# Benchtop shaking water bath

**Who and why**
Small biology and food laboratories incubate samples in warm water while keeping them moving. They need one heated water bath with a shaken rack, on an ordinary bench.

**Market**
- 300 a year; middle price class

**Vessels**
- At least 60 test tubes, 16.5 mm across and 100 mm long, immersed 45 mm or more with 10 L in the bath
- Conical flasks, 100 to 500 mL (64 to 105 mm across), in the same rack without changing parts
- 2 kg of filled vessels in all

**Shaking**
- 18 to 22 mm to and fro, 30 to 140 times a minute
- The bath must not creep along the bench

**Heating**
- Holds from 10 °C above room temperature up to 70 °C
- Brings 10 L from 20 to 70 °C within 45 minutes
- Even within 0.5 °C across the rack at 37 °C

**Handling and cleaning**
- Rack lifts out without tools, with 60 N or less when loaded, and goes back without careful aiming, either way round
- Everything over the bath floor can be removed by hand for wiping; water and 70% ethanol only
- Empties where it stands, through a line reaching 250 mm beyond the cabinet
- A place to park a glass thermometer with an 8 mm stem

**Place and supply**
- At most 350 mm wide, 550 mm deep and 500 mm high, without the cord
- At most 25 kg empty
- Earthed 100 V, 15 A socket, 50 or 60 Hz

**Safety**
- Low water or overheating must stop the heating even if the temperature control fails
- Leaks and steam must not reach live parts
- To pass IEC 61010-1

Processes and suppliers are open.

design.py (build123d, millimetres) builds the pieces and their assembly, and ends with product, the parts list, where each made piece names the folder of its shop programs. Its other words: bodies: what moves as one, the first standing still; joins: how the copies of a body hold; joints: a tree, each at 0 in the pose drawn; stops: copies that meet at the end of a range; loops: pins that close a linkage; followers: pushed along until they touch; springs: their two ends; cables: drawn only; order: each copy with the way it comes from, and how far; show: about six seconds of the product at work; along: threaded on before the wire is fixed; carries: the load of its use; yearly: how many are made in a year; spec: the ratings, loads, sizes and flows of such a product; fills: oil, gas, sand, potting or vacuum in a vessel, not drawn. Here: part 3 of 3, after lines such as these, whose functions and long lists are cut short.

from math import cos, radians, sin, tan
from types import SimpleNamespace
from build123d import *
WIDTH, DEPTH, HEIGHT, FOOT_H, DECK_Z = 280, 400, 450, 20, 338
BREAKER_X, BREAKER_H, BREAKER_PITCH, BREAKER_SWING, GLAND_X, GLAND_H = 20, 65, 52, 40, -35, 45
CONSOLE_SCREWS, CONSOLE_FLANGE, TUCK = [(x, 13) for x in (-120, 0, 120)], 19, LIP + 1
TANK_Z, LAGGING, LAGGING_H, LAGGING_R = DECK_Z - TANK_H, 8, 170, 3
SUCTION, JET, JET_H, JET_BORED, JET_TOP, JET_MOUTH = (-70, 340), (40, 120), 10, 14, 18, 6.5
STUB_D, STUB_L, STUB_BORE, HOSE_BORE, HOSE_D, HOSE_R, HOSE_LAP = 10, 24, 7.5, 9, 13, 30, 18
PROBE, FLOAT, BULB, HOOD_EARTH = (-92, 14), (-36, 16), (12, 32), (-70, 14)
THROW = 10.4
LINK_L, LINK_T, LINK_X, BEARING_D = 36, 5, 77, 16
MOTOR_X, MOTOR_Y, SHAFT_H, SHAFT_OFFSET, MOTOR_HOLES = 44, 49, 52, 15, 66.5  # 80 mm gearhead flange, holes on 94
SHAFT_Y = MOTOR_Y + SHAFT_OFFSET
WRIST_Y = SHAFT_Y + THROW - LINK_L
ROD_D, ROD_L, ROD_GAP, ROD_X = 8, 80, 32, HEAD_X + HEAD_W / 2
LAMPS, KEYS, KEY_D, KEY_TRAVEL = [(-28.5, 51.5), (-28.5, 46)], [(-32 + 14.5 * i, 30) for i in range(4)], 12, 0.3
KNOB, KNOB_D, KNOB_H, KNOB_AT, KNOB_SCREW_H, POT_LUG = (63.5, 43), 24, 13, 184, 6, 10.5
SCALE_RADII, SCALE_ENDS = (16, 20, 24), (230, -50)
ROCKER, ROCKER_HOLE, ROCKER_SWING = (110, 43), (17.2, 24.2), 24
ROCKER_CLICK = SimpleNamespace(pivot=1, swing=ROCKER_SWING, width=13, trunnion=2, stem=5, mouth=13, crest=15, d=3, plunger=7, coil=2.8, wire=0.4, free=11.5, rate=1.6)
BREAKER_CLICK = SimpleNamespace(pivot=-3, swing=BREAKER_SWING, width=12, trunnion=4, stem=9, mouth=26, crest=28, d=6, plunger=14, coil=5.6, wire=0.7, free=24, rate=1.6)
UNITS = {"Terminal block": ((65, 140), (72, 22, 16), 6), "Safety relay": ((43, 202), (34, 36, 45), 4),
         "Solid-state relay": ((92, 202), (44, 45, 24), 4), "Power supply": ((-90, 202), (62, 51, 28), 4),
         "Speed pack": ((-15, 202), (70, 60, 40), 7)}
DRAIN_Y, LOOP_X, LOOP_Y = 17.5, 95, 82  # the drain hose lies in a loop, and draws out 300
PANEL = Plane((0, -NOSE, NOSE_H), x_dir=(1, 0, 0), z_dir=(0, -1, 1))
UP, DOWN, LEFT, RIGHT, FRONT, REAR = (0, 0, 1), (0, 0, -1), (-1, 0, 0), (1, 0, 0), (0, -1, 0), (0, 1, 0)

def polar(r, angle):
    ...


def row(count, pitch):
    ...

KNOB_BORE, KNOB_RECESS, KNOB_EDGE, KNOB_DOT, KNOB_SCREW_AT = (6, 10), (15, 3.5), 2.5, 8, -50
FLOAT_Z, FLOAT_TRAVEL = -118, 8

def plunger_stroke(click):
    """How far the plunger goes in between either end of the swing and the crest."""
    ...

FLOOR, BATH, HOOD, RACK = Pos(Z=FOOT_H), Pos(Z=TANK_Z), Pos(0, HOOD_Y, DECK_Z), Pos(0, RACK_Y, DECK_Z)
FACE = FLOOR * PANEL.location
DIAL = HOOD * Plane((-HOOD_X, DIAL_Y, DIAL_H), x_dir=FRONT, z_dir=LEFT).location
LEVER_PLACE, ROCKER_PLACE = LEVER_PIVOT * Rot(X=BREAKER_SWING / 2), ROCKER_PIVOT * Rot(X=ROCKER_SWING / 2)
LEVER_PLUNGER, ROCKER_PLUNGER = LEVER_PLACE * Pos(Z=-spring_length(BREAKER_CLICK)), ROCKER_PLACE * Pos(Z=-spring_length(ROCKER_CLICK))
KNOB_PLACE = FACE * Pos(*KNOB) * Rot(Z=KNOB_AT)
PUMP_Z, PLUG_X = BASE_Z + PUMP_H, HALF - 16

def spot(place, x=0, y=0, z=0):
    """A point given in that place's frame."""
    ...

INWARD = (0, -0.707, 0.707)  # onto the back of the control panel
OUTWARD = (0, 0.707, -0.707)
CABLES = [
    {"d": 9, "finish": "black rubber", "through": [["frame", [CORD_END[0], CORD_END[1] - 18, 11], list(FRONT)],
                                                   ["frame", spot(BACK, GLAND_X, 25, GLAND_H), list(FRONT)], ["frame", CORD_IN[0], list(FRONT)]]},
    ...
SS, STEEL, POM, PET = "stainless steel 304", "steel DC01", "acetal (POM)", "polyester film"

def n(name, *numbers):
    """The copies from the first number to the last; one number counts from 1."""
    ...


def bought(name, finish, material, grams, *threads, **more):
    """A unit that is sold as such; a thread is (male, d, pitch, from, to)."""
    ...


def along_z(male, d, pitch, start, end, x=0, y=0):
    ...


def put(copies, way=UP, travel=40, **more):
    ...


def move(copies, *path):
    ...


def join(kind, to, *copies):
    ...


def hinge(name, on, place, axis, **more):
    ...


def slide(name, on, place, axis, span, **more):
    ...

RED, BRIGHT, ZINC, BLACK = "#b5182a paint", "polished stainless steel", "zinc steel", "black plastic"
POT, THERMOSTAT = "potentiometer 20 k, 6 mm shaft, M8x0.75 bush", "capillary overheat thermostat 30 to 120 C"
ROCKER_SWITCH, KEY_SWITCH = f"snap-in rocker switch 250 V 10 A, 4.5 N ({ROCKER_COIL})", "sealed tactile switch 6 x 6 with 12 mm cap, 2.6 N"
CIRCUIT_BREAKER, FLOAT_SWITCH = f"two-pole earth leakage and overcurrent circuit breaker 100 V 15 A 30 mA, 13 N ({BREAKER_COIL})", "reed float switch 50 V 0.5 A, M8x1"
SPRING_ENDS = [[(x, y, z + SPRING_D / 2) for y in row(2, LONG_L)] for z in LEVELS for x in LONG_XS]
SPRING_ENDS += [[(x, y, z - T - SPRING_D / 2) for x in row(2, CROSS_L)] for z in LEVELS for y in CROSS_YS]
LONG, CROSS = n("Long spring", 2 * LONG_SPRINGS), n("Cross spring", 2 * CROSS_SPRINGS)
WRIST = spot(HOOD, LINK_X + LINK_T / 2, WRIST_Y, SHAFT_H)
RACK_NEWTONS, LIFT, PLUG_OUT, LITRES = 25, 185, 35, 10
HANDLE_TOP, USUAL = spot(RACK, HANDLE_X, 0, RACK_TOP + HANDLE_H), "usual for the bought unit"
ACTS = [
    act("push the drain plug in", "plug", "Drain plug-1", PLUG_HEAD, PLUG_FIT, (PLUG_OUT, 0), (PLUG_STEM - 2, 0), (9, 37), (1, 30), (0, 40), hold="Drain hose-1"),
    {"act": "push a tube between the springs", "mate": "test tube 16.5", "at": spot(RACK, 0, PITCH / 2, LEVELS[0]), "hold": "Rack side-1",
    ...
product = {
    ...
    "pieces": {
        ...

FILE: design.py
        "Bezel": bought("thermostat bezel 60", "chrome", "zinc", 35),
        "Dial": bought("push-on thermostat dial 50", BLACK, "PA6", 16),
        "Dial cap": bought("spun cap of the thermostat dial", "aluminium", "aluminium 5052-H32", 0.4),
        "Terminal block": bought("terminal block 250 V 20 A, two bridged groups of three", BLACK, "PA6 V0", 50),
        "Safety relay": bought("power relay 250 V 20 A, 5 V coil", BLACK, "PBT-GF30 V0", 60),
        "Solid-state relay": bought("solid-state relay 240 V 25 A, 3 to 32 V input", BLACK, "PBT-GF30 V0", 90),  # bedded on heat-sink compound
        "Power supply": bought("enclosed power supply 100 V to 5 V 15 W, fused", "aluminium", "aluminium 5052-H32", 130),
        "Speed pack": bought("motor speed controller 100 V 25 W with run capacitor", BLACK, "PC V0", 250),
        "Breaker": bought(CIRCUIT_BREAKER, BLACK, "PBT-GF30 V0", 140, *[along_z(False, 4, 0.7, 0, -9, 0, y) for y in row(2, BREAKER_PITCH)]),
        "Breaker lever": bought(CIRCUIT_BREAKER, "white plastic", "PBT-GF30 V0", 4),
        "Breaker spring": bought(CIRCUIT_BREAKER, "steel", "spring steel", 0.5),
        "Breaker plunger": bought(CIRCUIT_BREAKER, "white plastic", "PA6 V0", 0.4),
        "Breaker contact": bought(CIRCUIT_BREAKER, "brass", "brass C260", 2.7),
        "Mains plug": bought("moulded mains plug NEMA 5-15 on 3 x 2 mm2 cord", BLACK, "PVC", 45),
        "Potentiometer": bought(POT, ZINC, STEEL, 14, along_z(True, 8, 0.75, 0, 6)),
        "Potentiometer shaft": bought(POT, "aluminium", "aluminium 6061-T6", 2),
        "Potentiometer nut": bought("panel nut M8x0.75", "nickel", "brass C360", 1, along_z(False, 8, 0.75, 0, 2)),
        "Rocker switch": bought(ROCKER_SWITCH, BLACK, "PA6 V0", 7),
        "Rocker": bought(ROCKER_SWITCH, BLACK, "PA6 V0", 2),
        "Rocker spring": bought(ROCKER_SWITCH, "steel", "spring steel", 0.1),
        "Rocker plunger": bought(ROCKER_SWITCH, "white plastic", "PA6 V0", 0.05),
        "Rocker contact": bought(ROCKER_SWITCH, "brass", "brass C260", 1),
        "Key switch": bought(KEY_SWITCH, BLACK, "PA6", 0.3),
        "Key": bought(KEY_SWITCH, "#3a3b40 plastic", "ABS", 0.4),
        "Bath display": bought("green four-digit seven-segment LED display 40 x 13, 0.2 W", "#55506a plastic", "PC", 6),
        "Set display": bought("red four-digit seven-segment LED display 31 x 9.5, 0.2 W", "#55506a plastic", "PC", 4),
        "Lamp": bought("3 mm indicator LED on a spacer, 10 mA", "#45454f plastic", "PC", 0.2),
    },
    "bodies": {
        "frame": ["Base-1"],
        "crank": ["Motor shaft-1", "Crank-1", "Crank screw-1", "Crank pin-1", "Inner ring-1", "Pin clip-1"],
        "link": ["Link-1", *n("Outer ring", 2)],
        "slider": ["Crosshead-1", *n("Bush", 4), "Wrist pin-1", "Inner ring-2", "Pin clip-2", "Drive arm-1", *n("Arm bolt", 2), "Shutter-1",
                   "Push bar-1", *n("Bar screw", 2), "Drive pin-1"],
        "rack": [*n("Rack side", 2), *n("Grid frame", 2), "Rack floor-1", *n("Floor nut", 4), *n("Floor screw", 4), *n("Fork", 2), *n("Fork screw", 4),
                 *LONG, *CROSS, *n("Glide", 2), *n("Handle", 2), *n("Glide sleeve", 4), *n("Glide washer", 4), *n("Handle screw", 4)],
        "knob": ["Knob-1", "Knob screw-1", "Potentiometer shaft-1"],
        "dial": ["Dial-1", "Dial cap-1", "Thermostat shaft-1"],
        "rocker": ["Rocker-1", "Rocker spring-1"], "breaker": ["Breaker lever-1", "Breaker spring-1"], "float": ["Float-1"], "plug": ["Drain plug-1"],
        "rocker plunger": ["Rocker plunger-1"], "breaker plunger": ["Breaker plunger-1"],
        **{f"key {i}": [f"Key-{i}"] for i in range(1, 5)},
    },
    "joins": [
        # Spot welds
        *join("weld", "Base-1", *n("Side panel", 2)),
        *join("weld", "Hood body-1", "Right hood side-1", "Left hood side-1"),
        *[[tray_copy, side_copy, "weld"] for tray_copy in n("Grid frame", 2) for side_copy in n("Rack side", 2)],
        ["Drip shield-1", "Rear panel-1", "weld"],
        # TIG welds, dressed flush where they show; the studs are stud-welded
        *join("weld", "Console-1", "Right cheek-1", "Left cheek-1"),
        *join("weld", "Tank-1", *n("Tank side", 2), "Stub-1", "Jet-1", *n("Weld stud", 3)),
        *join("weld", "Deck-1", "Tank-1", *n("Tank side", 2)),
        ["Drive pin-1", "Push bar-1", "weld"],
        *join("press", "Side panel-1", *n("Deck nut", 2), *n("Rear nut", 3, 4), *n("Bulkhead nut", 3, 4)),
        *join("press", "Side panel-2", *n("Deck nut", 3, 4), *n("Rear nut", 2), *n("Bulkhead nut", 2)),
        *join("press", "Drain pocket-1", *n("Pocket nut", 2)), *join("press", "Console-1", *n("Standoff", 5)),
        *join("press", "Base-1", *n("Earth stud", 2), *n("Pump nut", 2), *n("Sill nut", 2), *n("Foot nut", 4), *n("Console nut", 3), "Anchor post-1"),
        *join("press", "Bulkhead-1", *n("Unit nut", 10), "Earth stud-6"), *join("press", "Rack floor-1", *n("Floor nut", 4)),
        *join("press", "Heater-1", *n("Heater boot", 2)),
        *join("press", "Drive bracket-1", *n("Bracket nut", 4)), *join("press", "Crosshead-1", *n("Bush", 4)),
        *join("press", "Hood body-1", *n("Cover nut", 2), "Earth stud-3"),
        ["Earth stud-4", "Left cheek-1", "press"], ["Earth stud-5", "Rear panel-1", "press"],
        *join("press", "Link-1", *n("Outer ring", 2)), *join("press", "Crank pin-1", "Crank-1", "Inner ring-1"),
        *join("press", "Wrist pin-1", "Crosshead-1", "Inner ring-2"), ["Dial-1", "Thermostat shaft-1", "press"],
        ["Pin clip-1", "Crank pin-1", "snap"], ["Pin clip-2", "Wrist pin-1", "snap"], ["Rocker switch-1", "Console-1", "snap"],
        *join("snap", "Deck-1", *n("Grommet", 2)), ["Hose grommet-1", "Drain pocket-1", "snap"],
        *join("glue", "Tank-1", *n("End lagging", 2)), ["Side lagging-1", "Tank side-1", "glue"], ["Side lagging-2", "Tank side-2", "glue"],
        ["Hood lagging-1", "Hood body-1", "glue"], *join("glue", "Overlay backing-1", "Console-1", "Overlay-1"),
        ["Dial cap-1", "Dial-1", "glue"],  # dial and cap are bought as one
        # The leads of displays, lamps and keys pass through the board and are not drawn
        *join("solder", "Board-1", "Bath display-1", "Set display-1", *n("Lamp", 2), *n("Key switch", 4)),
        *join("clamp", "Suction hose-1", "Stub-1", "Tee-1", *n("Hose clamp", 2)),
        *join("clamp", "Inlet hose-1", "Tee-1", "Pump-1", *n("Hose clamp", 3, 4)),
        *join("clamp", "Jet hose-1", "Pump-1", "Jet-1", *n("Hose clamp", 5, 6)),
        *join("clamp", "Drain hose-1", "Tee-1", "Hose clamp-7", "Anchor clip-1"),
    ],
    "joints": [
        hinge("crank", "frame", spot(HOOD, MOTOR_X, SHAFT_Y, SHAFT_H), RIGHT),
        hinge("link", "crank", spot(HOOD, LINK_X + LINK_T / 2, SHAFT_Y + THROW, SHAFT_H), RIGHT),
        slide("slider", "frame", spot(HOOD, ROD_X, WRIST_Y, SHAFT_H), FRONT, [0, 2 * THROW]),
        # The rack rests on the deck, and only the fork ties it to the slider
        slide("rack", "slider", spot(RACK), UP, [0, LIFT], lifts_off=True, comes_out=True),
        hinge("knob", "frame", spot(KNOB_PLACE), OUTWARD, range=[KNOB_AT - SCALE_ENDS[0], KNOB_AT - SCALE_ENDS[1]], holds_by=["Potentiometer shaft-1", "Potentiometer-1"]),
        hinge("dial", "frame", spot(DIAL), RIGHT, range=[-25, 245], holds_by=["Thermostat shaft-1", "Thermostat-1"]),
        hinge("rocker", "frame", spot(ROCKER_PLACE), LEFT, range=[0, ROCKER_SWING], holds_by=["Rocker plunger-1", "Rocker contact-1"]),
        hinge("breaker", "frame", spot(LEVER_PLACE), RIGHT, range=[0, BREAKER_SWING], holds_by=["Breaker plunger-1", "Breaker contact-1"]),
        slide("rocker plunger", "rocker", spot(ROCKER_PLUNGER), ROCKER_PLACE.z_axis.direction, [0, plunger_stroke(ROCKER_CLICK)]),
        slide("breaker plunger", "breaker", spot(LEVER_PLUNGER), LEVER_PLACE.z_axis.direction, [0, plunger_stroke(BREAKER_CLICK)]),
        slide("float", "frame", spot(HOOD, *FLOAT, FLOAT_Z), UP, [0, FLOAT_TRAVEL], holds_by="load"),
        slide("plug", "frame", [PLUG_X, DRAIN_Y, PUMP_Z], RIGHT, [0, PLUG_OUT], comes_out=True, holds_by=["Drain plug-1", "Drain hose-1"]),
        *[slide(f"key {i + 1}", "frame", spot(FACE, *place), OUTWARD, [0, KEY_TRAVEL]) for i, place in enumerate(KEYS)],
    ],
    "loops": [{"between": ["link", "slider"], "at": WRIST, "axis": list(RIGHT)}],
    "stops": [{"joint": "float", "at": end, "between": ["Float-1", "Float switch-1"]} for end in (0, FLOAT_TRAVEL)]
             + [{"joint": "rack", "at": 0, "between": ["Glide-1", "Deck-1"]}, {"joint": "plug", "at": 0, "between": ["Drain plug-1", "Drain hose-1"]}]
             + [{"joint": "rocker", "at": end, "between": ["Rocker-1", "Rocker switch-1"]} for end in (0, ROCKER_SWING)]
             + [{"joint": "breaker", "at": end, "between": ["Breaker lever-1", "Breaker-1"]} for end in (0, BREAKER_SWING)],
    "followers": [{"joint": f"{name.lower()} plunger", "between": [f"{name} plunger-1", f"{name} contact-1"], "toward": -1} for name in ("Rocker", "Breaker")],
    "springs": [{"copy": copy, "from": ["rack", spot(RACK, *a)], "to": ["rack", spot(RACK, *b)]} for copy, (a, b) in zip(LONG + CROSS, SPRING_ENDS)]
               + [{"copy": "Rocker spring-1", "from": ["rocker plunger", spot(ROCKER_PLUNGER)], "to": ["rocker", spot(ROCKER_PLACE)]},
                  {"copy": "Breaker spring-1", "from": ["breaker plunger", spot(LEVER_PLUNGER)], "to": ["breaker", spot(LEVER_PLACE)]}],
    "cables": CABLES,
    "order": [
        put("Base-1"), put(n("Earth stud", 2) + n("Pump nut", 2) + ["Anchor post-1"], DOWN), put(n("Foot nut", 4) + n("Console nut", 3)), put(n("Sill nut", 2), FRONT, 8),
        {"group": "right side", "steps": [put("Side panel-1"), put(n("Deck nut", 2), DOWN, 8), put(n("Rear nut", 3, 4), FRONT, 8), put(n("Bulkhead nut", 3, 4), REAR, 8)]},
        {"group": "left side", "steps": [put("Side panel-2"), put(n("Deck nut", 3, 4), DOWN, 8), put(n("Rear nut", 2), FRONT, 8), put(n("Bulkhead nut", 2), REAR, 8)]},
        put("@right side", RIGHT), put("@left side", LEFT),
        put(n("Foot", 4), DOWN), put(n("Foot screw", 4), DOWN), put(n("Earth lug", 2)), put(n("Earth nut", 2)),
        {"group": "tank", "steps": [
            put("Tank-1"), put("Tank side-1", RIGHT), put("Tank side-2", LEFT), put(["Stub-1", "Jet-1"], DOWN),
            put(n("Weld stud", 2), UP, 210), put("Weld stud-3", DOWN), put("Deck-1"),
            put(n("Heater seal", 2), UP, 210), put("Heater-1", UP, 240), put(n("Heater tag", 2), DOWN), put(n("Heater nut", 2), DOWN), put(n("Heater boot", 2), DOWN),
            put("Guard-1", UP, 210), put(n("Guard nut", 2), UP, 210), put("Earth lug-7", DOWN), put("Earth nut-7", DOWN),
            put("Side lagging-1", RIGHT), put("Side lagging-2", LEFT), put("End lagging-1", FRONT), put("End lagging-2", REAR), put(n("Grommet", 2)),
            # The pump is plumbed to the tank on the bench, where each joint can be seen and tried for leaks
            {"group": "circuit", "steps": [
                put("Pump-1"),
                {"group": "jet hose", "steps": [put("Jet hose-1"), put("Hose clamp-5", LEFT), put("Hose clamp-6")]}, put("@jet hose", RIGHT),
                {"group": "inlet hose", "steps": [put("Inlet hose-1"), put("Hose clamp-3", REAR), put("Hose clamp-4", FRONT)]}, put("@inlet hose", REAR),
                put("Tee-1", REAR),
                {"group": "suction hose", "steps": [put("Suction hose-1"), put("Hose clamp-1"), put("Hose clamp-2", FRONT)]}, put("@suction hose", REAR),
                {"group": "drain hose", "steps": [put("Drain hose-1"), put("Hose clamp-7", LEFT), {"put": ["Anchor clip-1"], "along": "Drain hose-1"}]},
                move("@drain hose", (25, 0, 0), (0, 0, -50))]},
            put("@circuit", DOWN)]},
        put("@tank", UP, 330), move([*n("Pump bolt", 2), "Anchor bolt-1"], (0, 0, 70), (0, -160, 0)),
        {"group": "pocket", "steps": [put("Drain pocket-1"), put(n("Pocket nut", 2)), put("Hose grommet-1", RIGHT)]},
        move("@pocket", (0, 0, 2.2), (100, 0, 0)), put(n("Pocket screw", 2), DOWN), put("Drain plug-1", RIGHT),
        {"group": "bulkhead", "steps": [
            put("Bulkhead-1"), put(n("Unit nut", 10) + ["Earth stud-6"], REAR), put([f"{name}-1" for name in UNITS], FRONT), put(n("Unit screw", 10), FRONT),
            put("Earth lug-6", FRONT), put("Earth nut-6", FRONT)]},
        put(n("Spacer", 4), FRONT, 60), put("@bulkhead", FRONT, 60), put(n("Bulkhead screw", 4), FRONT),
        {"group": "hood", "steps": [
            put("Hood body-1"), put(n("Cover nut", 2), FRONT, 8), put("Earth stud-3", DOWN), put("Right hood side-1", RIGHT), put("Left hood side-1", LEFT),
            put("Earth lug-3", UP, 20), put("Earth nut-3", UP, 20), put(["Hood lagging-1", "Shutter-1"], UP, 120),
            put("Probe-1", DOWN), put(["Float switch-1", "Float-1"], DOWN), put(n("Sensor nut", 2), UP, 20),
            put("Clip-1", LEFT), move("Clip boss-1", (-1, 0, 0), (0, 0, 80)), put("Clip screw-1", RIGHT, 20),
            # Bulb and thermostat hang on one capillary and both come from above; the bulb's nut goes over it from below
            put("Bulb-1", UP, 260), move(["Thermostat-1", "Thermostat shaft-1"], (15.5, 0, 0), (0, 0, 80)), put("Sensor nut-3", DOWN, 160),
            {"group": "drive", "steps": [
                put("Drive bracket-1"), put(n("Bracket nut", 4), UP, 8), put(["Gearmotor-1", "Motor shaft-1"], LEFT), put(n("Motor screw", 4), RIGHT, 20),
                {"group": "crank", "steps": [put("Crank-1"), put("Crank pin-1", RIGHT)]}, put("@crank", RIGHT, 50), put("Crank screw-1", FRONT, 20),
                {"group": "link", "steps": [put("Link-1"), put(["Outer ring-1", "Inner ring-1"], RIGHT), put(["Outer ring-2", "Inner ring-2"], RIGHT)]},
                {"group": "crosshead", "steps": [put("Crosshead-1"), put(n("Bush", 2), FRONT), put(n("Bush", 3, 4), REAR), put("Wrist pin-1", LEFT),
                                                 put("@link", LEFT), put("Pin clip-2", REAR, 12), put(n("Guide rod", 2), FRONT, 90)]},
                put("@crosshead", RIGHT), put("Pin clip-1", FRONT, 12), put(n("Rod screw", 2), FRONT), put(n("Rod screw", 3, 4), REAR)]},
            move("@drive", (0, 0, 18), (0, 24, 0), (0, 0, 130)), put(n("Bracket screw", 4), DOWN),
            put("Drive arm-1", UP, 160), move(n("Arm bolt", 2), (10.5, 0, 0), (0, 0, 70)),
            {"group": "push bar", "steps": [put("Push bar-1"), put("Drive pin-1", LEFT)]}, put("@push bar", RIGHT), put(n("Bar screw", 2), LEFT)]},
        put("@hood", UP, 160), put(n("Hood screw", 4)),
        put("Bezel-1", LEFT), put(n("Bezel screw", 2), LEFT), put("Dial-1", LEFT), put("Dial cap-1", LEFT),
        {"group": "cover", "steps": [put("Hood cover-1"), move("Fan-1", (0, -5, 0), (0, 0, -100)), put(n("Fan screw", 4), REAR)]},
        put("@cover", REAR, 100), put(n("Cover screw", 2), REAR),

        {"group": "console", "steps": [
            put("Console-1"), put("Right cheek-1", RIGHT), put("Left cheek-1", LEFT), put(n("Standoff", 5), INWARD), put("Earth stud-4", LEFT),
            put("Overlay backing-1", INWARD), put("Overlay-1", INWARD), put("Earth lug-4", RIGHT, 20), put("Earth nut-4", RIGHT, 20),
            {"group": "board", "steps": [put("Board-1"), put(["Bath display-1", "Set display-1", *n("Lamp", 2)], INWARD),
                                         *[put([f"Key switch-{i}", f"Key-{i}"], INWARD) for i in range(1, 5)]]},
            put("@board", OUTWARD, 30), put(n("Board screw", 5), OUTWARD),
            put(["Potentiometer-1", "Potentiometer shaft-1"], OUTWARD), put("Potentiometer nut-1", INWARD), put("Knob-1", INWARD),
            put("Knob screw-1", PANEL.from_local_coords(polar(1, KNOB_AT + KNOB_SCREW_AT)) - PANEL.origin, 12),
            put(["Rocker switch-1", "Rocker-1", "Rocker spring-1", "Rocker plunger-1", "Rocker contact-1"], INWARD)]},
        move("@console", (0, 0, -TUCK), (0, -70, 0)), put(n("Console screw", 3), DOWN),
        {"group": "rear", "steps": [put("Rear panel-1"), put("Drip shield-1", FRONT),
                                    put(["Breaker-1", "Breaker lever-1", "Breaker spring-1", "Breaker plunger-1", "Breaker contact-1"], FRONT, 80), put(n("Breaker screw", 2), REAR),
                                    put("Gland-1", REAR), put("Gland nut-1", FRONT), put("Earth stud-5", REAR), put("Earth lug-5", FRONT), put("Earth nut-5", FRONT)]},
        move("@rear", (0, 0, -TUCK), (0, 75, 0)), put(n("Rear screw", 6), REAR), put("Mains plug-1"),
        {"group": "rack", "steps": [
            put("Rack side-1"), put(n("Grid frame", 2), LEFT), put("Rack side-2", LEFT),
            # Each spring is stretched and hooked in
            move(CROSS, (0, 0, -15), (0, -200, 0)), move(LONG, (0, 0, 5), (0, -200, 0)),
            {"group": "floor", "steps": [put("Rack floor-1"), put(n("Floor nut", 2), LEFT, 8), put(n("Floor nut", 3, 4), RIGHT, 8)]}, put("@floor", FRONT, 200),
            put(n("Floor screw", 2), RIGHT), put(n("Floor screw", 3, 4), LEFT),
            put(n("Glide", 2), DOWN), put(n("Handle", 2)), put(n("Glide sleeve", 4), DOWN), put(n("Glide washer", 4), DOWN), put(n("Handle screw", 4), DOWN),
            put(n("Fork", 2), FRONT, 160), put(n("Fork screw", 2), RIGHT), put(n("Fork screw", 3, 4), LEFT)]},
        put("@rack", UP, LIFT),
    ],
    "show": [
        {"move": {"rack": 120}, "seconds": 0.8}, {"move": {"rack": 0}, "seconds": 0.8},
        {"move": {"breaker": BREAKER_SWING}, "seconds": 0.2}, {"light": True, "seconds": 0.2},
        {"move": {"rocker": ROCKER_SWING}, "seconds": 0.3}, {"move": {"knob": 150}, "seconds": 0.6}, {"move": {"crank": 2520}, "seconds": 3.3, "steady": True},
    ],
    "carries": [{"on": ["Rack floor-1"], "newtons": RACK_NEWTONS}],
    "fills": [{"in": "Tank-1", "of": "water", "litres": LITRES}],
    "spec": {
        "grams": 19000 + 1000 * LITRES,  # filled
        "size": [None, None, HEIGHT], "volts": 100, "watts": 1300, "rpm": 160, "hot": {"Heater-1": 110},
        "range_c": [5, 80],  # the bath has no cooler, and holds from 5 C above the room
        "mates": [],
        "wetted": ["Tank-1", *n("Tank side", 2), "Stub-1", "Jet-1", "Guard-1", "Heater-1", *n("Heater seal", 2), "Suction hose-1", "Inlet hose-1", "Jet hose-1", "Drain hose-1",
                   "Tee-1", "Drain plug-1", "Pump-1", "Probe-1", "Bulb-1", "Float switch-1", "Float-1", *n("Weld stud", 2), *n("Guard nut", 2),
                   *n("Rack side", 2), *n("Grid frame", 2), "Rack floor-1", *n("Floor nut", 4), *n("Floor screw", 4), *n("Fork", 2), *LONG, *CROSS],
        "meets": ["water", "ethanol"],
        "work": [{"drive": "crank", "by": "motor", "out": "slider", "travel": 2 * THROW, "newtons": 30, "rated": 1200}],
        # The pull on the handle is the weight of the loaded rack, which lifts off the deck
        "loads": [{"on": "Handle-1", "newtons": 50, "way": list(UP), "at": HANDLE_TOP}, {"joint": "crank", "newton_metres": 1.2}],
        "flows": [{"of": "water", "bar": 0.2, "in": [*SUCTION, TANK_Z - 3], "out": [JET[0] - STUB_D / 2 + 1, JET[1], TANK_Z + JET_H], "bore": 6},
                  {"of": "water", "bar": 0.03, "in": [*SUCTION, TANK_Z - 3], "out": [PLUG_X - 1, DRAIN_Y, PUMP_Z], "open": {"plug": PLUG_OUT}, "shut": {"plug": 0}, "bore": 7}],
        "acts": ACTS,
    },
}
